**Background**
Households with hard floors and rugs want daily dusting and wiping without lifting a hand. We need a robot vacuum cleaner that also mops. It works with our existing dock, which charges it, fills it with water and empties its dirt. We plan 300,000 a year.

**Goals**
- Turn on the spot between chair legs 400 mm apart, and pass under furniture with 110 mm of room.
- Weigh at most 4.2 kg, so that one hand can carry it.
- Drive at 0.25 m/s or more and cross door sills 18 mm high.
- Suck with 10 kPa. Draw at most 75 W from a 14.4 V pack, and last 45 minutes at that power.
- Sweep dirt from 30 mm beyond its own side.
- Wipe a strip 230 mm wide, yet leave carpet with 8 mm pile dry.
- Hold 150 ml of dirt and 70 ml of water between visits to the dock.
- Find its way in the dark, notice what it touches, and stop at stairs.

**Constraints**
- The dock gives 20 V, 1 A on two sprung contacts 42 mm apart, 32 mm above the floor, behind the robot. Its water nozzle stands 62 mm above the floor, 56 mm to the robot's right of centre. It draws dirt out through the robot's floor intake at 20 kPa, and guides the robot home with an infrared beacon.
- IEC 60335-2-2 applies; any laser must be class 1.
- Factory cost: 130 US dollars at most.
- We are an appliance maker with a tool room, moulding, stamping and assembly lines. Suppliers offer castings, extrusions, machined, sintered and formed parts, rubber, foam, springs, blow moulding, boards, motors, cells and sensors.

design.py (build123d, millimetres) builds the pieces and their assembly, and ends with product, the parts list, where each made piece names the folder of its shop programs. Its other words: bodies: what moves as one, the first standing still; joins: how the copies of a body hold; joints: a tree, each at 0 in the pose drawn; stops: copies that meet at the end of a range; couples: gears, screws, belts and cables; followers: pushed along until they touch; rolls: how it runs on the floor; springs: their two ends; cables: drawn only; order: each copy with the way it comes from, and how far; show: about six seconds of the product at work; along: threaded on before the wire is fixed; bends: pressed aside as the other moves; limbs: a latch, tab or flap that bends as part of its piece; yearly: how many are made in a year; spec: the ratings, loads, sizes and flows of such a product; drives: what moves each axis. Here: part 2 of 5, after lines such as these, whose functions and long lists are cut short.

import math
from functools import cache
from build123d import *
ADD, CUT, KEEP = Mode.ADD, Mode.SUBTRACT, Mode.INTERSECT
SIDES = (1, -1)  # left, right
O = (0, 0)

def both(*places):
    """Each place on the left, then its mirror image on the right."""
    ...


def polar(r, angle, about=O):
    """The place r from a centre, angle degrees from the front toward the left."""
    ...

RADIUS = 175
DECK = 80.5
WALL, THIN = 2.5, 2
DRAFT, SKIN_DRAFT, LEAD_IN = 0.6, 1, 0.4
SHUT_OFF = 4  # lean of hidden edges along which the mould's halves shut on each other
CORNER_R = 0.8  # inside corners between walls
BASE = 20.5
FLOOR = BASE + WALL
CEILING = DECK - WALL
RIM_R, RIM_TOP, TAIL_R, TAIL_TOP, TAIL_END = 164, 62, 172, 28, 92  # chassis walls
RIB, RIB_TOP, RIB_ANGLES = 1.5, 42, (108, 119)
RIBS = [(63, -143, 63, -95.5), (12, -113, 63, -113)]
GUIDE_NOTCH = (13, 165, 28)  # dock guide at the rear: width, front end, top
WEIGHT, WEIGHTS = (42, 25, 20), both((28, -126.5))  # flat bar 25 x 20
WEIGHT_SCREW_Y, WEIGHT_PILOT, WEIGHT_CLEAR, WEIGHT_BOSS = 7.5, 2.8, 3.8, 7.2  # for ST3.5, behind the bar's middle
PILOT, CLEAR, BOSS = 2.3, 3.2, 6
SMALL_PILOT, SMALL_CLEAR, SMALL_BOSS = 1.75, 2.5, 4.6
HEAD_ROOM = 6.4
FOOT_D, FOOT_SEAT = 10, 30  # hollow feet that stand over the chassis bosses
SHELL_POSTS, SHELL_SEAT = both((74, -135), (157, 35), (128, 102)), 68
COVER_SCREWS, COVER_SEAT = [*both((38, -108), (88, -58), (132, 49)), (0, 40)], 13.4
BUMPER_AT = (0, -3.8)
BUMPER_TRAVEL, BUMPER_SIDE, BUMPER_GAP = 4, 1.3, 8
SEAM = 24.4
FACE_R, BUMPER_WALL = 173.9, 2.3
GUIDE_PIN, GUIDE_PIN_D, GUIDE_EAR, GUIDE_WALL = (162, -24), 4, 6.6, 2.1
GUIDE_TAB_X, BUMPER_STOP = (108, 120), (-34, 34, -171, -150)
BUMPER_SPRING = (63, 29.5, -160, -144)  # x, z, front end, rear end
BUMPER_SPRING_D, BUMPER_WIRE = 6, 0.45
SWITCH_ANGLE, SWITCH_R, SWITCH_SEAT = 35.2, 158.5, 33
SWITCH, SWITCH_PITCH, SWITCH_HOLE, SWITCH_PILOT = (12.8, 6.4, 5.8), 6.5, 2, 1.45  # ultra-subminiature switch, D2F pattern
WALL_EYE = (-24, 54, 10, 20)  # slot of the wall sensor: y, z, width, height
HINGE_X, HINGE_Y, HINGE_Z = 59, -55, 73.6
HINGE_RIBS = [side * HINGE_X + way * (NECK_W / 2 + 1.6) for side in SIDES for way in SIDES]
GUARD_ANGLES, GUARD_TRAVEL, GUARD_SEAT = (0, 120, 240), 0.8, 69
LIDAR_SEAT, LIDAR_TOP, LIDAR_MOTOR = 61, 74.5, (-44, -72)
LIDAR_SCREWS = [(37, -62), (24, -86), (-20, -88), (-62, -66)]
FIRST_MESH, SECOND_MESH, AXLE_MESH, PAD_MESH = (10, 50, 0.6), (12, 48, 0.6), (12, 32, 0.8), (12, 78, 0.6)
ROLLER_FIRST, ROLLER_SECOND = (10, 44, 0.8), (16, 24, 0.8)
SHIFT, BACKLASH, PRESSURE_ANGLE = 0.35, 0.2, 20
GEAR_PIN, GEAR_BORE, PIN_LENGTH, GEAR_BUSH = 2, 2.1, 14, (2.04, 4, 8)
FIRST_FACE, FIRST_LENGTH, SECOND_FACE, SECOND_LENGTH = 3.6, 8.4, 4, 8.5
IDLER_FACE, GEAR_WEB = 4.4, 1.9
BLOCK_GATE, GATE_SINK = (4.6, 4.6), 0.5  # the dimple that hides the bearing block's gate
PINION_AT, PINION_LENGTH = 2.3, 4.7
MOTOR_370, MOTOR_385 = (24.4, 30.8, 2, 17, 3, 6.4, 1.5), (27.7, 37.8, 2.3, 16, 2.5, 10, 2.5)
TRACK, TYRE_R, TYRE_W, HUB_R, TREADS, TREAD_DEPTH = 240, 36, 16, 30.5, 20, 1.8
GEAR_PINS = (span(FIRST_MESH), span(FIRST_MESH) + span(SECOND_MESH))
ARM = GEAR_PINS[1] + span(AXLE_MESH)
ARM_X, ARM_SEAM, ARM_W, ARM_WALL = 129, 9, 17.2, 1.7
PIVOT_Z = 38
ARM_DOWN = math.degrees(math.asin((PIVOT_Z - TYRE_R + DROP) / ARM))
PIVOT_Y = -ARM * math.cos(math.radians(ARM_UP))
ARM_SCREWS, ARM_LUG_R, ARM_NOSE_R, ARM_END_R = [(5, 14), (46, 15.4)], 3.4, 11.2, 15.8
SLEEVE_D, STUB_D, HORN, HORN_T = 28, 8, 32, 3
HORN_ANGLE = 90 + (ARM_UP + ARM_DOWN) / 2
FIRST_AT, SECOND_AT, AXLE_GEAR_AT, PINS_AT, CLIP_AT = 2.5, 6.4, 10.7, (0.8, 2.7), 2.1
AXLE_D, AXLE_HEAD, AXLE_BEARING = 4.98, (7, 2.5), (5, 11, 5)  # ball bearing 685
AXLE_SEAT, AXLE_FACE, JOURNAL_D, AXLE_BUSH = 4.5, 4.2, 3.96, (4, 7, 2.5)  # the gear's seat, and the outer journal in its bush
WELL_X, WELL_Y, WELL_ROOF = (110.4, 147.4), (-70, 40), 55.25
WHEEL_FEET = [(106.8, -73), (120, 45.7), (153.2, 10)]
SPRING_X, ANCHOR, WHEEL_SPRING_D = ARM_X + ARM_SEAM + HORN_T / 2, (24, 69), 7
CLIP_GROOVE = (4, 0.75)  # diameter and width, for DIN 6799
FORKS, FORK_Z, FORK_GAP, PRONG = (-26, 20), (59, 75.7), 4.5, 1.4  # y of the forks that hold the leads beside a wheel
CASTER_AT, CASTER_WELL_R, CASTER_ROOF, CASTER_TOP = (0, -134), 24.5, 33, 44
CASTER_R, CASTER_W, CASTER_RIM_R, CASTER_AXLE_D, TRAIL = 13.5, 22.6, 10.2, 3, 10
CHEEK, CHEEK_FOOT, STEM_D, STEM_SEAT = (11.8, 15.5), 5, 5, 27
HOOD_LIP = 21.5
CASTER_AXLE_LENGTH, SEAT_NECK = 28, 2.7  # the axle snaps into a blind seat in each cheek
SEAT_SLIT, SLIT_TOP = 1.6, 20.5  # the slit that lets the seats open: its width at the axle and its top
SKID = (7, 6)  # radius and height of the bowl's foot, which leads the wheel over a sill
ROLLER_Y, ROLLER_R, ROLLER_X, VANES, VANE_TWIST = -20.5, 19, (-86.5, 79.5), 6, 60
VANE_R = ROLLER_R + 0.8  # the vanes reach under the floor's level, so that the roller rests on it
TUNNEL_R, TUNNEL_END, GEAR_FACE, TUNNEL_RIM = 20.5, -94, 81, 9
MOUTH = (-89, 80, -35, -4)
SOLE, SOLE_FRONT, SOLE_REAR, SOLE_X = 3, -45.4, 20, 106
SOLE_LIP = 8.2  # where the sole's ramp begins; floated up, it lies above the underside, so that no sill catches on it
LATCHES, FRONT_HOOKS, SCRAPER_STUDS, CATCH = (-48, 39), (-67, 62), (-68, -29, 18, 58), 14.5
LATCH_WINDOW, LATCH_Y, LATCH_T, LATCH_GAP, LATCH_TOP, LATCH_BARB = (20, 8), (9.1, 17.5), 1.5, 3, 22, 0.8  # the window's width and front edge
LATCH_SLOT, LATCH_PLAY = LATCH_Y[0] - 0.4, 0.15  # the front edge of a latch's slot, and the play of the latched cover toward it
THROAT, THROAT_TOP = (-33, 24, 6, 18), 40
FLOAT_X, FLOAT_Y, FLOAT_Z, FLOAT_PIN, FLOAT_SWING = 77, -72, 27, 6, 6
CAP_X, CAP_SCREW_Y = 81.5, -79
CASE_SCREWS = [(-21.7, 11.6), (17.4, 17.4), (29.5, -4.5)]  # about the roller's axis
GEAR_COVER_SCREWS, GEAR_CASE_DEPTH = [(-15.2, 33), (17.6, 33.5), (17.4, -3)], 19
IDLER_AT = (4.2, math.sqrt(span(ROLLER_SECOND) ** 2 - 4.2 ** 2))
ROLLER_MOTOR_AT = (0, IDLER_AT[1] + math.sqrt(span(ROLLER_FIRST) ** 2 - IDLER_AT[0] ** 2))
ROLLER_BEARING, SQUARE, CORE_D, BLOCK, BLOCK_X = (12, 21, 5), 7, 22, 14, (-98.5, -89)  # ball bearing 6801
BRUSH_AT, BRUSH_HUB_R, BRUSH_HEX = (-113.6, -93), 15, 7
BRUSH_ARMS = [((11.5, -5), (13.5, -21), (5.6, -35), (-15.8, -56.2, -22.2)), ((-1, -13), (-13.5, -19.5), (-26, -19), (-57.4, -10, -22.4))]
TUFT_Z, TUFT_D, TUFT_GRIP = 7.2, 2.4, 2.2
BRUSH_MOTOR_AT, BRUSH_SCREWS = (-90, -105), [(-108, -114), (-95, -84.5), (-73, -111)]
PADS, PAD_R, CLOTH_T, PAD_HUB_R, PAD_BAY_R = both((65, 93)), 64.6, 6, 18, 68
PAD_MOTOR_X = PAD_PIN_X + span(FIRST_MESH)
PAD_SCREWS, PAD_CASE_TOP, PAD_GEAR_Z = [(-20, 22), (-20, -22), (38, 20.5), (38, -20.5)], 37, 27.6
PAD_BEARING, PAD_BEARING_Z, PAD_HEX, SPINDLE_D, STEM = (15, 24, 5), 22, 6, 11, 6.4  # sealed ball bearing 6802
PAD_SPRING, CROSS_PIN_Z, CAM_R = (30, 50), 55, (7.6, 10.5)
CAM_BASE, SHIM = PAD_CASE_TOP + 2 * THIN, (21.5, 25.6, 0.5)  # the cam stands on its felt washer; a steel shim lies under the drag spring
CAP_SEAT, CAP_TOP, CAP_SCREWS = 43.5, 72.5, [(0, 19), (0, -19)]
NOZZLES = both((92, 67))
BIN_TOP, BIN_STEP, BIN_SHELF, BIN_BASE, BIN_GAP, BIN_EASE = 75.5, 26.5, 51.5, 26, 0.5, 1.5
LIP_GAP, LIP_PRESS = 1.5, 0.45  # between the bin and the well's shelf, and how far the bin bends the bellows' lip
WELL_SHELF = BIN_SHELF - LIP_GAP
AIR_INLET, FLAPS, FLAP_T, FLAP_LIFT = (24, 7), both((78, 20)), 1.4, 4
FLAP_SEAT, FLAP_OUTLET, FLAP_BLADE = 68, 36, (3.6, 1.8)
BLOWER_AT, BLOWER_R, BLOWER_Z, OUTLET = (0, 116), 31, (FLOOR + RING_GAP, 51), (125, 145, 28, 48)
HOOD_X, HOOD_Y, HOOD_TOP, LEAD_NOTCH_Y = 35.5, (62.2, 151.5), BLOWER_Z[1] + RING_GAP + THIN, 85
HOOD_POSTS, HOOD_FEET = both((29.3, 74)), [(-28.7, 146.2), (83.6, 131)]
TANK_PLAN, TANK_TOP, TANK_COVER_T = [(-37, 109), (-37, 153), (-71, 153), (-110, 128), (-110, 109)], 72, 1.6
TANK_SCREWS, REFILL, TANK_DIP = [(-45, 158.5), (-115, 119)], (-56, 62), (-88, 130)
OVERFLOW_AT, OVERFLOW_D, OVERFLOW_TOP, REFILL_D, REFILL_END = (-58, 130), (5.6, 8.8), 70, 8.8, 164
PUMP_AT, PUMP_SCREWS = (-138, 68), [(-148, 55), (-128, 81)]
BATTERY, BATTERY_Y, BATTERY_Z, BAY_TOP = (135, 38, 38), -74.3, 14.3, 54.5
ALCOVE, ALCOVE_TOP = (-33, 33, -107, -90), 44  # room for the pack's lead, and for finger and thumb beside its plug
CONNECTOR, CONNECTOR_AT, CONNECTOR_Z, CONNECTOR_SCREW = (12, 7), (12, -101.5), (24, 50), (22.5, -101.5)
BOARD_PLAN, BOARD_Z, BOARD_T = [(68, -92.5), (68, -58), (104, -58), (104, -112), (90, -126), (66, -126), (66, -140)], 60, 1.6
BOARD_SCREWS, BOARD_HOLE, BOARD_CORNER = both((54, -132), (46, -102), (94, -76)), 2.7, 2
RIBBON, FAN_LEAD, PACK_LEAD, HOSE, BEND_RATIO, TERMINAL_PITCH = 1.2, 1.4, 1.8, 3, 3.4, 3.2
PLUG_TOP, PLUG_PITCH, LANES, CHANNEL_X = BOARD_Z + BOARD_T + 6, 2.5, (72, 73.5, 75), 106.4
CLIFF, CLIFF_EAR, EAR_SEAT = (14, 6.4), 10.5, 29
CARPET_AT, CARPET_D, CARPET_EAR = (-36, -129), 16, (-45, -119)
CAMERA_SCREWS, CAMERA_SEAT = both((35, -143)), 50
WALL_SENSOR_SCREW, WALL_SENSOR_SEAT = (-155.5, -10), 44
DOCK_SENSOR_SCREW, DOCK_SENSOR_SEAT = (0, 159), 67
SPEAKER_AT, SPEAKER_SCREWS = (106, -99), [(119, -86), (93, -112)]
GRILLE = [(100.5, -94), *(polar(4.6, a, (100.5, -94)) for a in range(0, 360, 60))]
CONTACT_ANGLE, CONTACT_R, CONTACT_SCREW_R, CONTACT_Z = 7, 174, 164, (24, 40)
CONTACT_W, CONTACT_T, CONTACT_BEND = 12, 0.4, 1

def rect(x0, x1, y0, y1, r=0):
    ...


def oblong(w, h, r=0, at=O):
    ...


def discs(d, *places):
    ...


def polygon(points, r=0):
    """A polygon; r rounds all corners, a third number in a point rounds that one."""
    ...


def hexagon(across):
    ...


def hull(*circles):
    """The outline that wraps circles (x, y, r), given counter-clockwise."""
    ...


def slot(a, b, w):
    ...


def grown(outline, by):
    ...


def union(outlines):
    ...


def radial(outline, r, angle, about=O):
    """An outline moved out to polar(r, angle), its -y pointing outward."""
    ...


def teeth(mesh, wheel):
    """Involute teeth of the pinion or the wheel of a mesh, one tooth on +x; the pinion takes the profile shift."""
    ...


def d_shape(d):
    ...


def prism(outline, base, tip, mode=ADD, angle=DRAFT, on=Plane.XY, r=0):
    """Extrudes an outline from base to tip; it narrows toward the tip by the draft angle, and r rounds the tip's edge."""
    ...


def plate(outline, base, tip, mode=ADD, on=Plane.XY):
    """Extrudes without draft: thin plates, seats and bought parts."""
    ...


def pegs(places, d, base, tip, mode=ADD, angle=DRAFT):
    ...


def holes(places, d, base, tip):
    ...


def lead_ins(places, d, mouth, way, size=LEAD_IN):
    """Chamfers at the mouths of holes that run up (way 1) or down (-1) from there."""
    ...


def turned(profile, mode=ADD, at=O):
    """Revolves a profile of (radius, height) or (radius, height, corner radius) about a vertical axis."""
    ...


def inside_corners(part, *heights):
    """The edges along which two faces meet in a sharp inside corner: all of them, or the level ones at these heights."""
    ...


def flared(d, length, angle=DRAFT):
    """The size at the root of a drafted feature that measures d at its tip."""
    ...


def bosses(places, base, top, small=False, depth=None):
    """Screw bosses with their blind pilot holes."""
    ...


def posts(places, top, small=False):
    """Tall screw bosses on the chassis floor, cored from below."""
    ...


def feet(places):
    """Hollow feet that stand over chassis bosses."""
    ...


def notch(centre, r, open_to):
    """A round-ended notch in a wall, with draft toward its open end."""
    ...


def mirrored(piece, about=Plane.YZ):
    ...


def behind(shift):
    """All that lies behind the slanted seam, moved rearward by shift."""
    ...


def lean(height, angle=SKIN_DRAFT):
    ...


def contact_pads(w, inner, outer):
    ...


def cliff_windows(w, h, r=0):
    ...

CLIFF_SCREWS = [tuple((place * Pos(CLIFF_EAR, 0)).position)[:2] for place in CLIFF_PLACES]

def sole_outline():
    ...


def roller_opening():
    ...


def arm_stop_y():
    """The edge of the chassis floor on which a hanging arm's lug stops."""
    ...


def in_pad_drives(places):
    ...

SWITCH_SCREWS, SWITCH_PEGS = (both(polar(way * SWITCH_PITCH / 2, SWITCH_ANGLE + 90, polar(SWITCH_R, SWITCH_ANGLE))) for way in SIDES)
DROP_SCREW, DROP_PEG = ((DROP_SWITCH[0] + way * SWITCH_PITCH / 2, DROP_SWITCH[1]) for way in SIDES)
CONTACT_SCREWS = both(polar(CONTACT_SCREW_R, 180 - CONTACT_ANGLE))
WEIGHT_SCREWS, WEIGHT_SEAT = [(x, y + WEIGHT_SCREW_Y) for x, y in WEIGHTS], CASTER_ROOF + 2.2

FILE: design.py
def make_chassis():
    """The floor that carries every module."""
    tail = discs(2 * TAIL_R) & behind(3.6)
    plan = discs(2 * RIM_R) + tail + contact_pads(CONTACT_W + 0.6, TAIL_R - 3, CONTACT_R - CONTACT_T)
    room = discs(2 * (RIM_R - 2.4)) + (discs(2 * TAIL_R - 3.6) & behind(5.8))
    room = fillet(room.vertices(), 2 * CORNER_R)
    bay = oblong(BATTERY[0] + 2.4, BATTERY[1] + 1.6, 2, (0, BATTERY_Y))
    notch_w, notch_y, notch_top = GUIDE_NOTCH
    with BuildPart() as p:
        prism(plan, SEAM, BASE)
        prism(plan, SEAM, RIM_TOP)
        prism(rect(-200, 200, TAIL_END, 200), RIM_TOP, TAIL_TOP, CUT)
        prism(room, RIM_TOP, FLOOR, CUT)
        # walls of the battery's bay and of the alcove for its plug
        prism(grown(bay, 2.2), FLOOR, BAY_TOP)
        prism(grown(rect(*ALCOVE), 2.2), FLOOR, ALCOVE_TOP + 2.2)
        fillet(inside_corners(p.part, FLOOR), CORNER_R)
        ribs = union(rect(x0 - RIB / 2, x1 + RIB / 2, y0 - RIB / 2, y1 + RIB / 2) for x0, y0, x1, y1 in RIBS)
        ribs += union(radial(rect(-RIB / 2, RIB / 2, 1, 6), TAIL_R, angle) for angle in RIB_ANGLES)
        prism(ribs + ribs.mirror(Plane.YZ), FLOOR, RIB_TOP)
        # notches in the wall behind the bumper
        prism(rect(-46, 46, -RADIUS, -150), RIM_TOP, 32, CUT)
        prism(rect(-16, 16, -RADIUS, -150), 32, SEAM + THIN, CUT)
        prism(union(radial(oblong(34, 14), RIM_R, side * 66.4) for side in SIDES), RIM_TOP, SEAM + THIN, CUT)
        prism(union(radial(oblong(42, 14), RIM_R, side * (SWITCH_ANGLE - 3.5)) for side in SIDES), RIM_TOP, SWITCH_SEAT - 1, CUT)
        prism(oblong(14, WALL_EYE[2] + 6, 0, (-RIM_R, WALL_EYE[0])), RIM_TOP, WALL_SENSOR_SEAT, CUT)
        # bumper guides: closed slots, whose slanted flanks centre it and let it give sideways, over pockets for the strip's ears; its stop, spring troughs and switch seats
        (x, y), r, give = GUIDE_PIN, GUIDE_PIN_D / 2 + 0.02, BUMPER_SIDE
        sweep = lambda by: rect(x - give - by, x + 12, y - by, y + BUMPER_TRAVEL + by)
        pocket, block = sweep(GUIDE_EAR / 2 + 0.6), sweep(GUIDE_EAR / 2 + 0.6 + THIN) & rect(0, x + give + r + GUIDE_WALL, -RADIUS, 0)
        guide = hull((x, y, r), (x + give, y + give, r), (x + give, y + BUMPER_TRAVEL + 0.2, r), (x - give, y + BUMPER_TRAVEL + 0.2, r), (x - give, y + give, r))
        paired = lambda outline: outline + outline.mirror(Plane.YZ)
        prism(paired(grown(block, 1)), RIM_TOP, SEAM + THIN, CUT)
        plate(paired(block & discs(2 * RIM_R - 2)), FLOOR, SEAM)
        prism(paired(pocket), BASE, SEAM, CUT)
        tabs = block + ((rect(*GUIDE_TAB_X, -150, -100) & discs(2 * RIM_R + 13)) - discs(2 * RIM_R - 2))
        stop = discs(2 * (FACE_R - BUMPER_WALL) - 0.12, (0, BUMPER_AT[1] + BUMPER_TRAVEL)) & rect(*BUMPER_STOP) - discs(2 * RIM_R - 2)
        plate(paired(tabs) + stop, SEAM, SEAM + THIN)
        plate(paired(guide), SEAM, SEAM + THIN, CUT)
        x, z, _, rear = BUMPER_SPRING
        prism(union(rect(side * (x - 5), side * (x + 5), -149, rear + THIN) for side in SIDES), FLOOR, z + 4.5)
        for side in SIDES:
            plate(notch((side * x, z), BUMPER_SPRING_D / 2 + 0.3, RIM_TOP + 5), -rear, 160, CUT, Plane.XZ)
        pegs(SWITCH_SCREWS + SWITCH_PEGS, 4.4, FLOOR, SWITCH_SEAT)
        pegs(SWITCH_PEGS, SWITCH_HOLE - 0.1, SWITCH_SEAT, SWITCH_SEAT + 3)
        holes(SWITCH_SCREWS, SWITCH_PILOT, SWITCH_SEAT, SWITCH_SEAT - 5.2)
        # hollows of bay and alcove, caster well, seats of the weights, dock guide
        prism(bay, BASE, BAY_TOP - 2.2, CUT, r=CORNER_R)
        prism(rect(*ALCOVE, 1.5), BASE, ALCOVE_TOP, CUT, r=CORNER_R)
        plate(oblong(CONNECTOR[0] + 0.4, CONNECTOR[1] + 0.4, 0, CONNECTOR_AT), ALCOVE_TOP, ALCOVE_TOP + 3, CUT)
        bosses([CONNECTOR_SCREW], ALCOVE_TOP + 2.2, CONNECTOR_Z[1], small=True, depth=5.4)
        prism(union(oblong(2.4, 5, 0, (x, HINGE_Y - 0.3)) for x in HINGE_RIBS), BAY_TOP, HINGE_Z - 1.1)
        pegs([CASTER_AT], 2 * (CASTER_WELL_R + 2.2), FLOOR, CASTER_ROOF + 2.2)
        prism(discs(2 * CASTER_WELL_R, CASTER_AT), BASE, CASTER_ROOF, CUT, r=CORNER_R)
        pegs([CASTER_AT], STEM_D + 4.6, CASTER_ROOF + 2.2, CASTER_TOP)
        holes([CASTER_AT], STEM_D + 0.2, CASTER_ROOF, CASTER_TOP)
        pegs(WEIGHT_SCREWS, flared(WEIGHT_BOSS, WEIGHT_SEAT - FLOOR), FLOOR, WEIGHT_SEAT)
        pegs(WEIGHT_SCREWS, WEIGHT_PILOT, WEIGHT_SEAT, FLOOR - 0.6, CUT)
        prism(rect(-notch_w / 2 - THIN, notch_w / 2 + THIN, notch_y - THIN, TAIL_R - 0.5), FLOOR, notch_top + THIN)
        prism(rect(-notch_w / 2 - THIN, notch_w / 2 + THIN, notch_y, RADIUS) & discs(2 * TAIL_R), SEAM, notch_top + THIN)
        prism(rect(-notch_w / 2, notch_w / 2, notch_y, RADIUS + 5), BASE, notch_top, CUT, SHUT_OFF)
        # openings for wheels, roller, side brush, pad drives, floor sensors and the tank's overflow
        wheels = union(rect(side * WELL_X[0], side * WELL_X[1], arm_stop_y(), WELL_Y[1]) for side in SIDES)
        eyes = cliff_windows(CLIFF[0] + 0.3, CLIFF[1] + 0.3) + discs(CARPET_D + 0.3, CARPET_AT) + discs(16.3, BRUSH_AT)
        roller = roller_opening() + union(oblong(5, 1.6, 0, at) for at in both((FLOAT_X, SOLE_FRONT - 1)))
        plate(wheels + roller + eyes + discs(2.5, *GRILLE) + discs(PAD_BEARING[1] + 4.4, *PADS) + discs(OVERFLOW_D[1] + 0.4, OVERFLOW_AT), BASE, FLOOR, CUT)
        plate(cliff_windows(CLIFF[0] + 0.3, CLIFF[1] + 0.3), FLOOR, FLOOR + CORNER_R, CUT)
        # saddles of the wheel arms and of the roller's pivots
        for side in SIDES:
            prism(rect(side * (WELL_X[0] - 2.2), side * (WELL_X[0] - 0.05), PIVOT_Y - 13.6, PIVOT_Y + 13.6), FLOOR, PIVOT_Z - 6)
            prism(rect(side * (WELL_X[1] + 0.05), side * (WELL_X[1] + 3.4), PIVOT_Y - 3.9, PIVOT_Y + 3.9), FLOOR, PIVOT_Z - 2.4)
            plate(discs(SLEEVE_D + 0.3, (PIVOT_Y, PIVOT_Z)), side * (WELL_X[0] - 3), side * (WELL_X[0] + 1), CUT, Plane.YZ)
            plate(discs(STUB_D + 0.3, (PIVOT_Y, PIVOT_Z)), side * WELL_X[1], side * (WELL_X[1] + 4), CUT, Plane.YZ)
            prism(oblong(4.4, FLOAT_PIN + 5, 0, (side * CAP_X, FLOAT_Y)), FLOOR, FLOAT_Z + FLOAT_PIN / 2 + 0.2)
            plate(notch((FLOAT_Y, FLOAT_Z), FLOAT_PIN / 2 + 0.12, FLOAT_Z + 6), side * (CAP_X - 3), side * (CAP_X + 3), CUT, Plane.YZ)
        prism(union(oblong(7, 2.2, 0, at) for at in both((FLOAT_X, -50))), FLOOR, FLOAT_Z)
        # blower seat, water nozzles with taper sockets for their hoses, contact backs
        plate((discs(2 * BLOWER_R + 3.8, BLOWER_AT) - discs(2 * BLOWER_R + 0.6, BLOWER_AT)), FLOOR, BLOWER_Z[0] + 2.5)
        pegs(NOZZLES, HOSE + 2.6, FLOOR, FLOOR + 8)
        pegs(NOZZLES, HOSE, FLOOR + 8, FLOOR, CUT, 2)
        holes(NOZZLES, 1.4, BASE, FLOOR)
        prism(contact_pads(CONTACT_W, TAIL_R - 1.8, CONTACT_R - CONTACT_T - 0.1), TAIL_TOP, CONTACT_Z[1] - 1.6)
        # screw bosses and posts
        pegs(SHELL_POSTS, flared(FOOT_D, SHELL_SEAT - FLOOR), FLOOR, SHELL_SEAT)
        pegs(SHELL_POSTS, flared(HEAD_ROOM, SHELL_SEAT - BASE), BASE, SHELL_SEAT - THIN, CUT)
        holes(SHELL_POSTS, CLEAR, SHELL_SEAT - THIN, SHELL_SEAT)
        pegs(COVER_SCREWS, BOSS + 0.2, BASE, COVER_SEAT + THIN)
        pegs(COVER_SCREWS, PILOT, COVER_SEAT + THIN, FLOOR, CUT)
        bosses([*both(*WHEEL_FEET), *HOOD_FEET, *PUMP_SCREWS, *BRUSH_SCREWS], FLOOR, FOOT_SEAT)
        bosses(both((CAP_X, CAP_SCREW_Y)), FLOOR, FLOAT_Z + FLOAT_PIN / 2 + 0.2)
        bosses(in_pad_drives(PAD_SCREWS), FLOOR, PAD_CASE_TOP - THIN, depth=10)
        bosses([*CLIFF_SCREWS, CARPET_EAR, *SPEAKER_SCREWS], FLOOR, EAR_SEAT, small=True)
        bosses(LIDAR_SCREWS, BAY_TOP, LIDAR_SEAT, small=True)
        posts(BOARD_SCREWS, BOARD_Z, small=True)
        posts(CAMERA_SCREWS, CAMERA_SEAT, small=True)
        posts([WALL_SENSOR_SCREW], WALL_SENSOR_SEAT, small=True)
        posts([DOCK_SENSOR_SCREW], DOCK_SENSOR_SEAT, small=True)
        posts(CONTACT_SCREWS, CONTACT_Z[1] - CONTACT_T, small=True)
        posts(HOOD_POSTS, HOOD_TOP - THIN)
        posts(TANK_SCREWS, TANK_TOP - THIN)
    return p.part


def make_nose_weight():
    length, w, h = WEIGHT
    with BuildPart() as p:
        plate(oblong(length, w), 0, h)
        holes([(0, WEIGHT_SCREW_Y)], WEIGHT_CLEAR, 0, h)
    return p.part


# ---------------------------------------------------------------- gears, all
def compound_gear(wheel_mesh, pinion_mesh, face, length, bore, cored=True):
    """A wheel from z = 0 with the next stage's pinion on top; a moulded wheel's web is cored out."""
    root = wheel_mesh[2] * (wheel_mesh[1] / 2 - 1.25 - SHIFT)
    with BuildPart() as p:
        plate(teeth(wheel_mesh, True), 0, face)
        plate(teeth(pinion_mesh, False), face, length)
        if cored:
            turned([(bore / 2 + 2, 0), (bore / 2 + 2.2, face - GEAR_WEB), (root - 2, face - GEAR_WEB), (root - 1.8, 0)], CUT)
        holes([O], bore, 0, length)
    return p.part


def make_first_gear():
    return compound_gear(FIRST_MESH, SECOND_MESH, FIRST_FACE, FIRST_LENGTH, GEAR_BORE)


def make_second_gear():
    """Sintered, as is the axle gear: their teeth carry 60 MPa when a wheel stalls."""
    return compound_gear(SECOND_MESH, AXLE_MESH, SECOND_FACE, SECOND_LENGTH, GEAR_BUSH[1] - 0.02, cored=False)


def make_roller_idler():
    return compound_gear(ROLLER_FIRST, ROLLER_SECOND, IDLER_FACE, 10.5, 3.1)


def motor_pinion(mesh, motor):
    with BuildPart() as p:
        plate(teeth(mesh, False) - d_shape(motor[2] - 0.04), 0, PINION_LENGTH)
        prism(d_shape(motor[2] + 0.56), 0, 0.3, CUT, 45)
    return p.part


def make_motor_pinion():
    return motor_pinion(FIRST_MESH, MOTOR_370)


def make_roller_pinion():
    return motor_pinion(ROLLER_FIRST, MOTOR_385)


def make_axle_gear():
    with BuildPart() as p:
        plate(teeth(AXLE_MESH, True), 0, AXLE_FACE)
        holes([O], AXLE_SEAT - 0.04, 0, AXLE_FACE)
    return p.part


def make_roller_gear():
    """Output gear with the roller's square socket in its hub."""
    bore, _, width = ROLLER_BEARING
    with BuildPart() as p:
        plate(teeth(ROLLER_SECOND, True), THIN + width + 0.6, 13)
        turned([(0, 0), (bore / 2 - 0.3, 0), (bore / 2 + 0.02, 0.6), (bore / 2 + 0.02, THIN + width), (bore / 2 + 1, THIN + width), (bore / 2 + 1, 8), (0, 8)])
        prism(oblong(SQUARE + 0.3, SQUARE + 0.3, 0.8), 0, 5.5, CUT)
        pegs([O], 9, 13, 7.8, CUT, 3)
    return p.part


# ---------------------------------------------------------------- drive wheels
ARM_LUGS = [(x, side * y) for x, y in ARM_SCREWS for side in SIDES]


def arm_outline():
    (near_up, near_down, far_up, far_down) = [(*lug, ARM_LUG_R) for lug in ARM_LUGS]
    return hull((0, 0, ARM_NOSE_R), near_down, far_down, (ARM, 0, ARM_END_R), far_up, near_up)


def arm_room():
    return grown(arm_outline(), -ARM_WALL) - discs(2 * ARM_LUG_R - 0.4, *ARM_LUGS)


def make_arm_case():
    """Inner half of the gear case that is the swing arm; the sleeve round the motor is its inner pivot."""
    journal, (_, seat, width) = WELL_X[0] - ARM_X + 0.55, AXLE_BEARING
    screws = [(0, side * MOTOR_370[3] / 2) for side in SIDES]
    with BuildPart() as p:
        prism(arm_outline(), 0, ARM_SEAM)
        prism(arm_room(), ARM_SEAM, THIN, CUT)
        fillet(inside_corners(p.part), CORNER_R)
        plate(discs(SLEEVE_D + 2), 0, THIN)
        pegs([O], SLEEVE_D + 2, 0, journal)
        pegs([O], SLEEVE_D, journal, journal - 3.6)
        prism(discs(MOTOR_370[0] + 0.8), journal - 3.6, 0, CUT, r=CORNER_R)
        holes([O], MOTOR_370[5] + 0.1, 0, THIN)
        holes(screws, 3.3, 0, THIN)
        pegs(screws, 6, ARM_SEAM, THIN, CUT)  # room for the heads
        pegs([(ARM, 0)], seat + 4, 0, -width)
        fillet(inside_corners(p.part, 0).sort_by(Axis.X)[-1], CORNER_R)
        holes([(ARM, 0)], seat - 0.04, 0, -width)
        lead_ins([(ARM, 0)], seat - 0.04, -width, 1)
        holes([(ARM, 0)], seat - 3.6, 0, THIN)
        pegs([(GEAR_PINS[0], 0)], 6, THIN, FIRST_AT - 0.1)
        pegs([(GEAR_PINS[1], 0)], 4.6, THIN, SECOND_AT - 0.1)
        for x, z, gear in zip(GEAR_PINS, PINS_AT, (FIRST_AT, SECOND_AT)):
            holes([(x, 0)], GEAR_PIN - 0.02, z, SECOND_AT)
            lead_ins([(x, 0)], GEAR_PIN - 0.02, gear - 0.1, -1, 0.3)
        holes(ARM_LUGS, SMALL_PILOT, ARM_SEAM, ARM_SEAM - 7.2)
    return p.part


@cache
def make_left_arm_cover():
    """Outer half of the swing arm, with the outer pivot, the seat of the axle's bush and the horn for the spring."""
    ceiling, shoulder = ARM_W - THIN, WELL_X[1] - ARM_X - 0.5
    tip = polar(HORN, HORN_ANGLE + 90)
    with BuildPart() as p:
        prism(grown(arm_outline(), -lean(ARM_SEAM, DRAFT)), ARM_SEAM, ARM_W)
        fillet(p.faces().sort_by(Axis.Z)[-1].edges(), 3)
        plate(hull((*polar(10, HORN_ANGLE + 90), 4.5), (*tip, 3.2)) - discs(2.4, tip), ARM_SEAM, ARM_SEAM + HORN_T)
        prism(arm_room(), ARM_SEAM, ceiling, CUT)
        pegs([O], STUB_D + 4, ARM_W, shoulder)
        pegs([O], STUB_D, shoulder, shoulder + 3.8)
        pegs([O], STUB_D - 3.6, ceiling, shoulder + 2, CUT)
        pegs([(-3.7, 0)], 2.6, ceiling, PINION_AT + PINION_LENGTH + 0.4)  # keeps the pinion on its shaft
        _, seat, width = AXLE_BUSH
        pegs([(GEAR_PINS[1], 0)], 5, ARM_W, ceiling + width)  # deepens the second pin's seat
        for x, z, end in zip(GEAR_PINS, PINS_AT, (FIRST_AT + FIRST_LENGTH + 0.2, SECOND_AT + SECOND_LENGTH + 0.1)):
            pegs([(x, 0)], 5, ceiling, end)
            holes([(x, 0)], GEAR_PIN + 0.06, ARM_SEAM, z + PIN_LENGTH + 0.2)
            lead_ins([(x, 0)], GEAR_PIN + 0.06, end, 1, 0.3)
        pegs([(ARM, 0)], seat + 4, ARM_W, ceiling + width)
        holes([(ARM, 0)], seat - 0.06, ceiling, ceiling + width)
        lead_ins([(ARM, 0)], seat - 0.06, ceiling, 1, 0.3)
        pockets = union(rect(x - 2.3, x + 2.3, y - math.copysign(2.3, y), y + math.copysign(9, y), 2.2) for x, y in ARM_LUGS)
        prism(pockets, ARM_W, ARM_SEAM + HORN_T, CUT)
        holes(ARM_LUGS, SMALL_CLEAR, ARM_SEAM, ARM_W)
    return p.part


def make_right_arm_cover():
    return mirrored(make_left_arm_cover(), Plane.XZ)


WHEEL_Z = TRACK / 2 - ARM_X  # the tyre's middle, along the arm's z


def make_wheel_hub():
    """A cup with a plain inner face; the arm's bearing boss reaches into it behind a hair lip."""
    half, boss = TYRE_W / 2, -WHEEL_Z - AXLE_BEARING[2]
    web = (THIN - half, CORNER_R)  # the inside of the plain face, and the radius at the foot of each wall on it
    with BuildPart() as p:
        turned([(0, -half), (HUB_R - 0.2, -half), (HUB_R, half), (HUB_R - 1.8, half), (HUB_R - 2.2, *web), (10.2, *web), (9.8, half), (8.4, half), (8.2, *web),
                (5.4, *web), (5.2, boss - 1), (3.3, boss - 1), (3.3, boss), (0, boss)])
        prism(union(radial(oblong(1.3, HUB_R - 11), HUB_R / 2 + 4.2, a) for a in range(0, 360, 60)), THIN - half, half - 4)
        plate(hexagon(AXLE_HEAD[0] + 0.05), -half, AXLE_HEAD[1] - half, CUT)
        holes([O], AXLE_D - 0.06, -half, boss)
        relief = AXLE_HEAD[1] - half + 3.6  # keeps the straight seat short enough to mould
        pegs([O], AXLE_D + 2 * LEAD_IN + 0.1, AXLE_HEAD[1] - half, relief, CUT)
        lead_ins([O], AXLE_D - 0.06, relief, 1)
    return p.part


def make_tyre():
    """Two staggered rows of blocks, moulded over the hub."""
    half, root, pitch = TYRE_W / 2, TYRE_R - TREAD_DEPTH, 360 / TREADS
    block = polygon([(-3.5, 3), (-2.7, -0.3), (2.7, -0.3), (3.5, 3)])
    with BuildPart() as p:
        for side in SIDES:
            blocks = union(radial(block, TYRE_R, pitch * (k + (side < 0) / 2)) for k in range(TREADS)) & discs(2 * TYRE_R)
            prism(discs(2 * root) + blocks, 0, side * half, angle=1)
        turned([(0, -half), (HUB_R - 0.2, -half), (HUB_R, half), (0, half)], CUT)
    return p.part


AXLE_LENGTH, AXLE_GROOVE, AXLE_SHOULDER = (z - (WHEEL_Z - TYRE_W / 2) for z in (ARM_W - THIN + AXLE_BUSH[2], CLIP_AT, AXLE_GEAR_AT))
AXLE_END = [(AXLE_D / 2, AXLE_SHOULDER), (AXLE_SEAT / 2, AXLE_SHOULDER), (AXLE_SEAT / 2, AXLE_SHOULDER + AXLE_FACE - 0.1), (JOURNAL_D / 2, AXLE_SHOULDER + AXLE_FACE + 0.2),
            (JOURNAL_D / 2, AXLE_LENGTH - 0.3), (JOURNAL_D / 2 - 0.3, AXLE_LENGTH), (0, AXLE_LENGTH)]


def make_wheel_axle():
    """Hexagon head in the hub, a rolled groove for its clip, and a knurled seat for the gear, stepped down so that it passes hub and bearing."""
    (across, head), r, neck, end = AXLE_HEAD, AXLE_D / 2, CLIP_GROOVE[0] / 2, AXLE_GROOVE + CLIP_GROOVE[1]
    with BuildPart() as p:
        plate(hexagon(across), 0, head)
        turned([(0, head), (r, head), (r, AXLE_GROOVE), (neck, AXLE_GROOVE), (neck, end), (r, end), *AXLE_END])
    return p.part


@cache
def make_left_wheel_housing():
    """Covers wheel and arm, closes both pivots and carries spring, drop switch and two forks for the leads."""
    room, stub, flare = rect(*WELL_X, *WELL_Y, 1.5), STUB_D / 2 + 0.15, lean(PIVOT_Z, SHUT_OFF)
    arch = lambda r: discs(2 * r, (0, TYRE_R)) & rect(-50, 50, WELL_ROOF - 1, 100)
    with BuildPart() as hood:
        plate(arch(TYRE_R + 3.4), WELL_X[0] - 3, ARM_X + 4, on=Plane.YZ)
        prism(rect(WELL_X[0] - THIN, ARM_X + 3, -60, 60), FLOOR, DECK, KEEP)
    with BuildPart() as hollow:
        plate(arch(TYRE_R + 1.5), WELL_X[0] - 3, ARM_X + 4, on=Plane.YZ)
        prism(rect(WELL_X[0], ARM_X + 1, -60, 60), FLOOR, DECK, KEEP)
    with BuildPart() as p:
        prism(grown(room, THIN), FLOOR, WELL_ROOF + THIN)
        add(hood.part)
        feet(WHEEL_FEET)
        pegs([(DROP_SCREW[0] + 0.8, DROP_SCREW[1])], 5.6, FLOOR, WELL_ROOF + THIN)
        middle, wall = CHANNEL_X + 0.25, WELL_X[0] - THIN
        prism(union(oblong(FORK_GAP + 2 * PRONG + 0.8, 4.6, 0, (middle, y)) for y in FORKS), FLOOR, FORK_Z[1])
        plate(polygon([(0, FLOOR), (wall - 0.3, FLOOR), (wall - 0.7, FORK_Z[0]), (0, FORK_Z[0])]), -FORKS[1] - 5, 5 - FORKS[0], CUT, Plane.XZ)
        prism(union(oblong(FORK_GAP + 0.3, 5, 0, (middle, y)) for y in FORKS), FORK_Z[1], FORK_Z[0] + THIN, CUT)
        prism(room, FLOOR, WELL_ROOF, CUT)
        add(hollow.part, mode=CUT)
        fillet([edge for edge in inside_corners(p.part) if WELL_ROOF - 0.1 < edge.bounding_box().min.Z < FORK_Z[0]], CORNER_R)
        plate(notch((PIVOT_Y, PIVOT_Z), SLEEVE_D / 2 + 0.15, FLOOR - 5), WELL_X[0] - 3, WELL_X[0] + 1, CUT, Plane.YZ)
        plate(hull((PIVOT_Y, PIVOT_Z, stub), (PIVOT_Y - flare, 0, stub), (PIVOT_Y + flare, 0, stub)), WELL_X[1] - 1, WELL_X[1] + 3, CUT, Plane.YZ)
        prism(rect(132, 155, -75, PIVOT_Y), 33, FLOOR, CUT, -SHUT_OFF)
        plate(oblong(HORN_T + 2, 25, 1, (SPRING_X, PIVOT_Y - 1.5)), WELL_ROOF, WELL_ROOF + THIN, CUT)
        y, z = ANCHOR
        prism(rect(SPRING_X - 1.3, SPRING_X + 1.3, y - 3.3, y + 11), WELL_ROOF + THIN, z + 3)
        plate(notch((y, z), 1, z + 5), SPRING_X - 2, SPRING_X + 2, CUT, Plane.YZ)
        pegs([DROP_PEG], SWITCH_HOLE - 0.1, WELL_ROOF + THIN, WELL_ROOF + THIN + 3)
        holes([DROP_SCREW], SWITCH_PILOT, WELL_ROOF + THIN, WELL_ROOF - 3.2)
    return p.part


def make_right_wheel_housing():
    return mirrored(make_left_wheel_housing())

def coil(d, wire, length):
    with BuildPart() as p:
        plate(discs(d) - discs(d - 2 * wire), 0, length)
    return p.part


HORN_TIP = polar(HORN, HORN_ANGLE - ARM_DOWN + 90, (PIVOT_Y, PIVOT_Z))
SPRINGS = {"wheel": (WHEEL_SPRING_D, 0.8, math.dist(HORN_TIP, ANCHOR) - 7), "bumper": (BUMPER_SPRING_D, BUMPER_WIRE, BUMPER_SPRING[3] - BUMPER_SPRING[2]),
           "pad": (8.4, 0.5, PAD_SPRING[1] - PAD_SPRING[0]), "guard": (6.6, 0.4, CEILING - THIN - GUARD_SEAT),
           "drag": (25, 1.2, CAP_TOP - CAM_BASE - 2 * THIN - SHIM[2]), "flap": (7.6, 0.5, FLAP_SEAT - BIN_SHELF - THIN - FLAP_T)}  # outside, wire, fitted length


def make_wheel_spring():
    return coil(*SPRINGS["wheel"])


def make_bumper_spring():
    return coil(*SPRINGS["bumper"])


def make_pad_spring():
    return coil(*SPRINGS["pad"])


def make_guard_spring():
    return coil(*SPRINGS["guard"])


def make_drag_spring():
    return coil(*SPRINGS["drag"])


def make_flap_spring():
    """Holds its flap shut with 2.6 N: eight working coils, 26.7 long when free."""
    return coil(*SPRINGS["flap"])


# ---------------------------------------------------------------- caster
def make_caster_bracket():
    """A bowl with a hood over the wheel, which leads by TRAIL toward -y. When the robot drives, the bowl goes first and lifts the nose onto a sill. Wheel and axle prise out downward for cleaning."""
    r, top, rim = CASTER_WELL_R - 1.2, CASTER_ROOF - 0.3, 24
    (inner, outer), (skid_r, skid) = CHEEK, SKID

    def hood(grow, mode):
        with BuildPart() as form:
            plate(notch((-TRAIL, CASTER_R), CASTER_R + 0.8 + grow, -5), -20, 20, on=Plane.YZ)
            prism(rect(-inner - grow - 0.2, inner + grow + 0.2, -40, 40), 0, top, KEEP)
            fillet([edge for edge in form.edges() if abs((edge @ 0.5).X) > 1 and (edge @ 0.5).Z > 1], CORNER_R + grow)
        add(form.part, mode=mode)

    with BuildPart() as hollow:
        turned([(0, skid + 2.4), (skid_r, skid + 2.4), (r - 2.1, 20), (r - 1.9, rim), (r + 1, rim), (r + 1, top + 1), (0, top + 1)])
        hood(1.9, CUT)
        pegs([O], STEM_D + 7.4, skid, top, CUT)
    neck_z = CASTER_R - math.sqrt(CASTER_AXLE_D ** 2 - SEAT_NECK ** 2) / 2
    with BuildPart() as seats:
        prism(oblong(40, flared(SEAT_NECK, neck_z - CHEEK_FOOT, SHUT_OFF), 0, (0, -TRAIL)), CHEEK_FOOT, neck_z, angle=SHUT_OFF)
        plate(discs(CASTER_AXLE_D, (-TRAIL, CASTER_R)), -20, 20, on=Plane.YZ)
        prism(oblong(CASTER_AXLE_LENGTH + 0.8, 40), CHEEK_FOOT, top, KEEP)
        prism(oblong(2 * CASTER_WELL_R, flared(SEAT_SLIT, CASTER_R - CHEEK_FOOT, 2), 0, (0, -TRAIL)), CHEEK_FOOT, SLIT_TOP, angle=2, r=0.4)
    with BuildPart() as p:
        turned([(0, skid), (skid_r, skid), (r, 19), (r - 0.3, top), (0, top)])
        prism(rect(-outer - 1.4, outer + 1.4, -TRAIL - 4.5, -TRAIL + 5, 1.5), 19, CHEEK_FOOT, angle=4)
        add(hollow.part, mode=CUT)
        hood(0, CUT)
        prism(rect(1 - inner, inner - 1, -RADIUS, -TRAIL), skid, HOOD_LIP, CUT)  # the hood ends in a blunt lip where it runs out of the bowl
        pegs([O], STEM_D + 3.7, skid, STEM_SEAT + 0.9, CUT)
        holes([O], STEM_D - 0.06, STEM_SEAT, top)
        add(seats.part, mode=CUT)
    return p.part


def make_caster_wheel():
    """A barrel, cored from both ends."""
    half, bore = CASTER_W / 2, CASTER_AXLE_D / 2 + 0.05
    with BuildPart() as p:
        with BuildSketch(Plane.XZ):
            with BuildLine():
                tread = ThreePointArc((CASTER_RIM_R, -half), (CASTER_R, 0), (CASTER_RIM_R, half))
                Polyline(tread @ 1, (bore + lean(half, DRAFT), half), (bore, 0), (bore + lean(half, DRAFT), -half), tread @ 0)
            make_face()
        revolve(axis=Axis.Z)
        for side in SIDES:
            prism(discs(2 * CASTER_RIM_R - 1.8) - discs(7), side * half, side * 1.2, CUT)
    return p.part


STEM_LENGTH, GROOVE_AT = CASTER_TOP + 2.2 - STEM_SEAT - 0.9, CASTER_TOP + 0.1 - STEM_SEAT - 0.9
STEM_HEAD = (3.9, 1.5)  # radius and height


def make_caster_stem():
    """Headed pin with a rolled groove for a DIN 6799 clip."""
    r, (head_r, head), neck, end = STEM_D / 2, STEM_HEAD, CLIP_GROOVE[0] / 2, GROOVE_AT + CLIP_GROOVE[1]
    with BuildPart() as p:
        turned([(0, -head), (head_r, -head), (head_r, 0), (r, 0), (r, GROOVE_AT), (neck, GROOVE_AT), (neck, end), (r, end), (r, STEM_LENGTH - 0.4), (r - 0.4, STEM_LENGTH), (0, STEM_LENGTH)])
    return p.part


# ---------------------------------------------------------------- main roller
ROLLER_AXIS = (ROLLER_Y, ROLLER_R)
CASE_SCREW_AXES = [(ROLLER_Y + u, ROLLER_R + v) for u, v in CASE_SCREWS]


def latch_legs(x):
    """For the latch in the window at x: its way outward, and where its fixed leg's back and its free leg's face lie."""
    way = math.copysign(1, x)
    back = x - way * (LATCH_WINDOW[0] / 2 + LATCH_T)
    return way, back, back + way * (2 * LATCH_T + LATCH_GAP)


def make_roller_housing():
    """The floating tunnel with its throat, bearing pocket and two trailing arms."""
    rim, flange, outer = TUNNEL_RIM, TUNNEL_RIM + THIN, TUNNEL_R + THIN
    x0, x1, y0, y1 = THROAT
    arch = lambda r: notch(ROLLER_AXIS, r, -5) & rect(-60, 20, rim, 60)
    pocket = rect(BLOCK_X[0] - 5.2, TUNNEL_END + 2, ROLLER_Y - BLOCK / 2 - 0.25, ROLLER_Y + BLOCK / 2 + 0.25)
    with BuildPart() as tunnel:
        plate(arch(outer), TUNNEL_END - 3, GEAR_FACE, on=Plane.YZ)
        prism(rect(TUNNEL_END - THIN - 0.3, 100, -60, 20), rim, 50, KEEP)
    with BuildPart() as arm:
        prism(rect(-1.6, 1.6, FLOAT_Y - 5, ROLLER_Y), rim, 50)
        knee = SOLE_FRONT - 0.6
        plate(polygon([(FLOAT_Y, FLOAT_Z), (FLOAT_Y, FLOAT_Z + 2.9), (knee + 2, FLOAT_Z + 8), (knee + 8, FLOAT_Z + 8), (knee + 9, rim), (knee + 0.4, rim), (knee + 0.4 - lean(FLOAT_Z - rim, SHUT_OFF), FLOAT_Z)]), -2, 2, KEEP, Plane.YZ)
    with BuildPart() as room:
        plate(arch(TUNNEL_R), TUNNEL_END - 3, GEAR_FACE, on=Plane.YZ)
        prism(rect(TUNNEL_END - 0.3, 100, -60, 20), rim, 50, KEEP)
        fillet([edge for edge in room.faces().sort_by(Axis.X)[0].edges() if (edge @ 0.5).Z > rim + 1], CORNER_R)
    with BuildPart() as p:
        add(tunnel.part)
        # the flange roofs the cover, with slots for its latches and hooks
        slots = [rect(back - way * 0.3, face + way * 0.1, LATCH_SLOT, SOLE_REAR + 1) for way, back, face in map(latch_legs, LATCHES)]
        slots += [rect(x - 3.9, x + 3.9, SOLE_FRONT - 1, SOLE_FRONT + 1.3) for x in FRONT_HOOKS]
        plate((sole_outline() & rect(-RADIUS, GEAR_FACE, -60, 30)) - slots, rim, flange)
        prism(grown(pocket, 1.8), rim, ROLLER_R + BLOCK / 2 + THIN)
        fillet(inside_corners(p.part, flange).sort_by(Axis.X)[1:], CORNER_R)
        prism(rect(x0 - 1.8, x1 + 1.8, ROLLER_Y, y1 + 1.8, 4.8), rim, 25)
        prism(grown(rect(*THROAT, 3), 1.6), 25, THROAT_TOP - 3)
        prism(grown(rect(*THROAT, 3), 1.6 - lean(THROAT_TOP - 28, DRAFT)), THROAT_TOP - 3, THROAT_TOP, angle=14)  # leads into the bellows
        # catches for the cover's hooks
        prism(union(rect(x - 5, x + 5, SOLE_FRONT + 1.3, SOLE_FRONT + 4) for x in FRONT_HOOKS), rim, CATCH)
        # trailing arms
        for side in SIDES:
            add(Pos(side * FLOAT_X, 0) * arm.part)
            plate(discs(FLOAT_PIN, (FLOAT_Y, FLOAT_Z)), side * (FLOAT_X - 2), side * (CAP_X + 3), on=Plane.YZ)
        for y, z in CASE_SCREW_AXES:
            prism(rect(GEAR_FACE - 7, GEAR_FACE + 1, y - 2.3, y + 2.3), rim, z + 2.3)
        plate(rect(GEAR_FACE, GEAR_FACE + 2, -60, 20), rim, 50, CUT)
        add(room.part, mode=CUT)
        prism(pocket, rim, ROLLER_R + BLOCK / 2 + 0.1, CUT)
        prism(rect(x0 - 0.15, x1 + 0.15, ROLLER_Y, y1 + 0.15, 3.1), rim, 23, CUT)
        prism(rect(*THROAT, 3), 23, THROAT_TOP, CUT)
        plate(discs(SMALL_PILOT, *CASE_SCREW_AXES), GEAR_FACE, GEAR_FACE - 5.6, CUT, Plane.YZ)
    return p.part


def cover_latch(x):
    """A U-spring that stands on the sole; a finger in the window presses its free leg inward, off the housing's flange."""
    (way, back, _), t, gap, catch = latch_legs(x), LATCH_T, LATCH_GAP, TUNNEL_RIM + THIN + 0.05
    face, floor, slope = 2 * t + gap, SOLE + THIN, 0.15
    section = [(0, floor), (slope, LATCH_TOP, 2.8), (face - slope, LATCH_TOP, 2.8), (face, catch + 3.5), (face + LATCH_BARB, catch + 0.4), (face + LATCH_BARB, catch), (face, catch),
               (face - 0.1, SOLE), (face - t, SOLE), (face - t - slope, LATCH_TOP - t, 1.3), (t + slope, LATCH_TOP - t, 1.3), (t, floor)]
    with BuildPart() as latch:
        prism(rect(x - 20, x + 20, *LATCH_Y), SOLE, LATCH_TOP, angle=SHUT_OFF)
        plate(polygon([(back + way * u, *rest) for u, *rest in section]), -30, 0, KEEP, Plane.XZ)
        # a ramped nose on the fixed leg draws the front hooks onto their catches and keeps them there until the latch is let down
        nose, root = LATCH_SLOT + LATCH_PLAY, LATCH_Y[0] + 1
        plate(polygon([(nose - 0.05, floor), (nose, TUNNEL_RIM + 1), (root, TUNNEL_RIM + 3.5), (root, floor)]), back + way * 0.2, back + way * (t - 0.2), on=Plane.YZ)
    return latch.part


def make_roller_cover():
    """The sole under the roller, with its mouth, two pinch latches at the rear and two hooks in front."""
    rim, floor = TUNNEL_RIM, SOLE + THIN
    ramp = lambda up: polygon([(SOLE_FRONT, 0), (SOLE_FRONT, SOLE_LIP + up), (MOUTH[2] - 2, SOLE + up), (MOUTH[2] - 2, 0)])
    (x0, x1, _, _), (window, sill) = THROAT, LATCH_WINDOW
    with BuildPart() as room:
        prism(grown(sole_outline(), -1.4), rim, floor, angle=2)
        plate(ramp(THIN - 0.2), -120, 120, CUT, Plane.YZ)
        # ribs that seal the chamber in front, behind, at the gear case and beside the throat
        seal = rect(-RADIUS, GEAR_FACE, sill - 1.4, sill) - rect(x0, x1, 0, 20) + union(rect(x - 0.7, x + 0.7, sill - 1.4, SOLE_REAR) for x in (x0 - 0.9, x1 + 0.9))
        seal += rect(-RADIUS, GEAR_FACE, SOLE_FRONT + 3.5, SOLE_FRONT + 4.8) + rect(MOUTH[1] + 0.2, GEAR_FACE + 1, SOLE_FRONT, sill)
        prism(seal, floor, rim, CUT)
        plate(discs(ROLLER_BEARING[1] + 4.8, ROLLER_AXIS) & rect(-60, 20, floor, rim), MOUTH[1] - 1, GEAR_FACE + 2, on=Plane.YZ)
    with BuildPart() as hook:
        prism(oblong(7.4, 8), rim, CATCH + 2.6, angle=SHUT_OFF)
        plate(polygon([(0, rim), (1.1, rim), (1.2, CATCH), (2, CATCH), (2, CATCH + 0.4), (0.9, CATCH + 2.6), (0.2, CATCH + 2.6)]), -5, 5, KEEP, Plane.YZ)
    with BuildPart() as p:
        prism(sole_outline(), rim, SOLE, angle=2)
        plate(ramp(0), -120, 120, CUT, Plane.YZ)
        add(room.part, mode=CUT)
        # ribs that shut the bearing block in
        prism(oblong(1.6, BLOCK - 1, 0, (BLOCK_X[0] - 1, ROLLER_Y)), floor, ROLLER_R + 2)
        prism(oblong(6, 1.6, 0, (sum(BLOCK_X) / 2, ROLLER_Y)), floor, ROLLER_R - BLOCK / 2 - 0.05)
        plate(rect(*MOUTH, 1), SOLE - 1, rim, CUT)
        plate(union(oblong(9, 5, 1, (x, 2.5)) for x in SCRAPER_STUDS), SOLE, floor, CUT)
        plate(union(rect(x - 0.3, x + 0.3, MOUTH[3] + 0.6, SOLE_REAR + 1) for x in MOUTH[:2]), SOLE, SOLE + 0.3, CUT)  # seams from the mouth's ends to the rear
        prism(union(rect(x - window / 2, x + window / 2, sill + 0.1, SOLE_REAR + 1) for x in LATCHES), rim, floor, CUT)
        plate(union(rect(x - window / 2, x + window / 2, sill + 0.2, SOLE_REAR + 1) for x in LATCHES), floor, SOLE, CUT)
        add([cover_latch(x) for x in LATCHES])
        plate(union(rect(x - 4.5, x + 4.5, SOLE_FRONT + 1.1, SOLE_FRONT + 3.4) for x in FRONT_HOOKS), SOLE, rim, CUT)
        add([Pos(x, SOLE_FRONT) * hook.part for x in FRONT_HOOKS])
    return p.part


def make_scraper():
    """Rubber lip behind the mouth, held by four studs that are squeezed by a tenth."""
    floor, front = SOLE + THIN, MOUTH[3] - 1.2
    with BuildPart() as p:
        plate(rect(MOUTH[0] + 1.2, MOUTH[1] - 1.2, front, 6.5), floor, floor + 1)
        prism(rect(MOUTH[0] + 1.2, MOUTH[1] - 1.2, front, MOUTH[3]), floor, 0.8, angle=1)
        plate(union(oblong(9.5, 5.5, 1.2, (x, 2.5)) for x in SCRAPER_STUDS), floor, SOLE + 0.6)
    return p.part


def gear_case_outline():
    return hull((0, 0, ROLLER_BEARING[1] / 2 + 2.2), (*IDLER_AT, 20.6), (*ROLLER_MOTOR_AT, 14), (*IDLER_AT, 20.6))


def make_roller_gear_case():
    """Closes the tunnel's left end."""
    _, seat, width = ROLLER_BEARING
    end_wall = notch(O, TUNNEL_R + THIN, -20) & rect(-40, 40, TUNNEL_RIM - ROLLER_R + 0.2, 40)
    with BuildPart() as p:
        prism(end_wall + discs(5.6, *CASE_SCREWS) + slot(CASE_SCREWS[2], (15, CASE_SCREWS[2][1]), 5.6), 0, THIN)
        prism(gear_case_outline() + discs(5.2, *GEAR_COVER_SCREWS), 0, GEAR_CASE_DEPTH)
        prism(grown(gear_case_outline(), -1.8) - discs(4.8, *GEAR_COVER_SCREWS), GEAR_CASE_DEPTH, THIN, CUT, r=CORNER_R)
        pegs([O], seat + 3.6, THIN, THIN + width)
        pegs([IDLER_AT], 8.6, THIN, THIN + width + 0.3)
        holes([O], seat - 0.04, THIN, THIN + width + 0.3)
        holes([O], seat - 5, 0, THIN)
        holes([IDLER_AT], 2.97, 1, 10)
        lead_ins([O], seat - 0.04, THIN + width, -1)
        lead_ins([IDLER_AT], 2.97, THIN + width + 0.3, -1)
        holes([ROLLER_MOTOR_AT], MOTOR_385[5] + 0.1, 0, THIN)
        holes([(side * MOTOR_385[3] / 2, ROLLER_MOTOR_AT[1]) for side in SIDES], 2.8, 0, THIN)
        holes(CASE_SCREWS, SMALL_CLEAR, 0, THIN)
        holes(GEAR_COVER_SCREWS, SMALL_PILOT, GEAR_CASE_DEPTH, GEAR_CASE_DEPTH - 6)
    return p.part


def make_roller_gear_cover():
    with BuildPart() as p:
        plate(gear_case_outline() + discs(5.2, *GEAR_COVER_SCREWS), 0, THIN)
        pegs([IDLER_AT], 7, 0, -0.8)
        prism(oblong(6, 1.6, 0, (-1, -6.5)), 0, 13.2 - GEAR_CASE_DEPTH)
        pegs([IDLER_AT], 6.4, THIN, THIN + 1.4)
        holes([IDLER_AT], 3.06, -1, THIN + 0.2)
        lead_ins([IDLER_AT], 3.06, -0.8, 1)
        holes(GEAR_COVER_SCREWS, SMALL_CLEAR, 0, THIN)
    return p.part


ROLLER_LENGTH = ROLLER_X[1] - ROLLER_X[0]


def make_roller_core():
    """A tapered tube with the square drive on its closed end."""
    with BuildPart() as p:
        pegs([O], CORE_D, 0, ROLLER_LENGTH)
        prism(oblong(SQUARE, SQUARE, 0.8), ROLLER_LENGTH, ROLLER_LENGTH + 6)
        pegs([O], CORE_D - 4, 0, ROLLER_LENGTH - THIN, CUT)
        pegs([O], 3.2, ROLLER_LENGTH - THIN, ROLLER_LENGTH + 4, CUT)
    return p.part


def make_roller_rubber():
    """Sleeve with helical vanes, moulded over the core."""
    vanes = union(radial(polygon([(-1.1, 8), (-0.6, 0), (0.6, 0), (1.1, 8)]), VANE_R, 360 * k / VANES + 15) for k in range(VANES))
    with BuildPart() as p:
        add([Solid.extrude_linear_with_rotation(vane, (0, 0, 0), (0, 0, ROLLER_LENGTH), VANE_TWIST) for vane in vanes.faces()])
        plate(discs(CORE_D + 3), 0, ROLLER_LENGTH)
        pegs([O], CORE_D, 0, ROLLER_LENGTH, CUT)
    return p.part


def make_roller_cap():
    """End cap with the journal, shut in by the bearing block."""
    r = CORE_D / 2 - THIN
    with BuildPart() as p:
        turned([(0, -10.5), (2.6, -10.5), (2.9, -10), (3, -2.3), (4.5, -2.3), (4.5, -2), (CORE_D / 2 + 1.5, -2), (CORE_D / 2 + 1.5, 0), (r + 0.03, 0), (r - 0.03, 6), (r - 0.5, 7),
                (r - 1.7, 7), (r - 1.9, 0), (1.3, 0), (1.2, -8.5), (0, -8.5)])
    return p.part


def make_bearing_block():
    """Pull-off plain bearing."""
    length = BLOCK_X[1] - BLOCK_X[0]
    with BuildPart() as p:
        prism(oblong(BLOCK, BLOCK, 1.5), 0, length)
        prism(oblong(BLOCK - 3, BLOCK - 3, 0.5) - discs(8.8), 0, length - THIN, CUT)
        pegs([O], 6.3, length, 0, CUT)
        pegs([BLOCK_GATE], 2.6, length, length - GATE_SINK, CUT)
    return p.part


def make_pivot_cap():
    """Shuts a pivot of the roller housing."""
    reach = FLOAT_Y - CAP_SCREW_Y
    with BuildPart() as p:
        plate(rect(-2.6, 2.6, 0, reach + 5.5, 1) + discs(BOSS + 0.6) - discs(CLEAR), 0, THIN)
    return p.part


def make_bellows():
    """Seals the bin's inlet to the floating throat: a lip under the bin, and a thin skirt whose waist slides lightly on the throat and whose flared mouth finds it. z = 0 lies on the well's shelf.."""
    ring = lambda by: grown(rect(*THROAT, 3), by)
    top, knee, waist, flare = LIP_GAP + LIP_PRESS, -6, THROAT_TOP - 5 - WELL_SHELF, 1
    wide, tight, mouth, neck, skirt = 2.85, 1.4, 1.8, 3.75, 2.4  # inside and outside, from the throat's bore
    slant = lambda by, length: math.degrees(math.atan2(by, length))
    with BuildPart() as p:
        prism(ring(4.5 + top), top, 0, angle=45)
        plate(ring(4.1 + top), top, 0, KEEP)  # the lip ends in a flat
        plate(ring(neck), 0, knee)
        prism(ring(neck), knee, waist, angle=slant(neck - skirt, knee - waist))
        prism(ring(skirt), waist, waist - flare)
        prism(ring(3.3 + top), top, 0.8, CUT, 45)
        plate(ring(wide), top, knee, CUT)
        prism(ring(wide), knee, waist, CUT, slant(wide - tight, knee - waist))
        prism(ring(mouth), waist - flare, waist, CUT, slant(mouth - tight, flare))
    return p.part


# ---------------------------------------------------------------- side brush
def make_brush_hub():
    across = BRUSH_HEX + 0.15
    with BuildPart() as p:
        turned([(0, 9.5), (8, 9.5, 5), (BRUSH_HUB_R - 2, 11.7), (BRUSH_HUB_R - 2, 12.4), (BRUSH_HUB_R - 2.1, 18.5), (BRUSH_HUB_R - 3.8, 18.5), (BRUSH_HUB_R - 4, 13, 2 * CORNER_R), (7.4, 11.5), (5.8, 11.5, CORNER_R), (5.6, 18.5), (0, 18.5)])
        prism(hexagon(across + 0.1), 18.5, 13, CUT)
        pegs([O], 5.6, 9.5, 11, CUT)
        holes([O], 2.8, 9.5, 13)
    return p.part


def tuft_plane(arm):
    """z runs down the tuft from the place where it leaves its arm."""
    root = Vector(*arm[2], TUFT_Z)
    return Plane(root, z_dir=Vector(arm[3]) - root)


def brush_arms():
    """Two curved soft arms on a ring, moulded over the hub."""
    with BuildPart() as p:
        for start, middle, end, tip in BRUSH_ARMS:
            way = (Vector(tip[:2]) - Vector(end)).normalized()
            with BuildSketch() as plan:
                with BuildLine() as line:
                    ThreePointArc(start, middle, end)
                SlotArc(line.edge(), 4)
            with BuildPart() as arm:
                prism(plan.sketch + slot(tuple(Vector(end) - way * 5)[:2], tuple(Vector(end) + way * 1.5)[:2], 5.6), 0, 20, angle=1.5)
                reach = math.hypot(*end)
                turned([(0, 12), (BRUSH_HUB_R, 12), (reach - 6, TUFT_Z - 1.2), (reach + 8, TUFT_Z - 2.6), (reach + 8, TUFT_Z - 1.4), (reach, TUFT_Z + 2.6), (BRUSH_HUB_R + 2, 15.4), (0, 15.4)], KEEP)
            add(arm.part)
        turned([(0, 12), (BRUSH_HUB_R, 12), (BRUSH_HUB_R - 0.2, 16.4), (0, 16.4)])
        turned([(0, 11), (BRUSH_HUB_R - 2, 11), (BRUSH_HUB_R - 2, 12.4), (BRUSH_HUB_R - 2.1, 18.5), (0, 18.5)], CUT)
    return p.part


def make_brush_arms():
    with BuildPart() as p:
        add(brush_arms())
        for arm in BRUSH_ARMS:
            plate(discs(TUFT_D), -TUFT_GRIP, 12, CUT, tuft_plane(arm))
    return p.part


def make_tuft(arm):
    """Nylon bristles, which splay into three strands."""
    length = (Vector(arm[3]) - tuft_plane(arm).origin).length
    with BuildPart() as p:
        plate(discs(TUFT_D + 0.1), -TUFT_GRIP, 9)
        for angle in (0, 120, 240):
            loft([Plane.XY.offset(8) * discs(1.3, polar(0.5, angle)), Plane.XY.offset(length) * discs(2.5, polar(1.9, angle))])
    return p.part


# ---------------------------------------------------------------- pad drives
def pad_case_outline():
    return hull((0, 0, 26), (PAD_MOTOR_X, 0, 14.4))


def pad_lugs():
    return union(slot(at, (at[0] * 0.8, at[1] * 0.5), 7) for at in PAD_SCREWS)
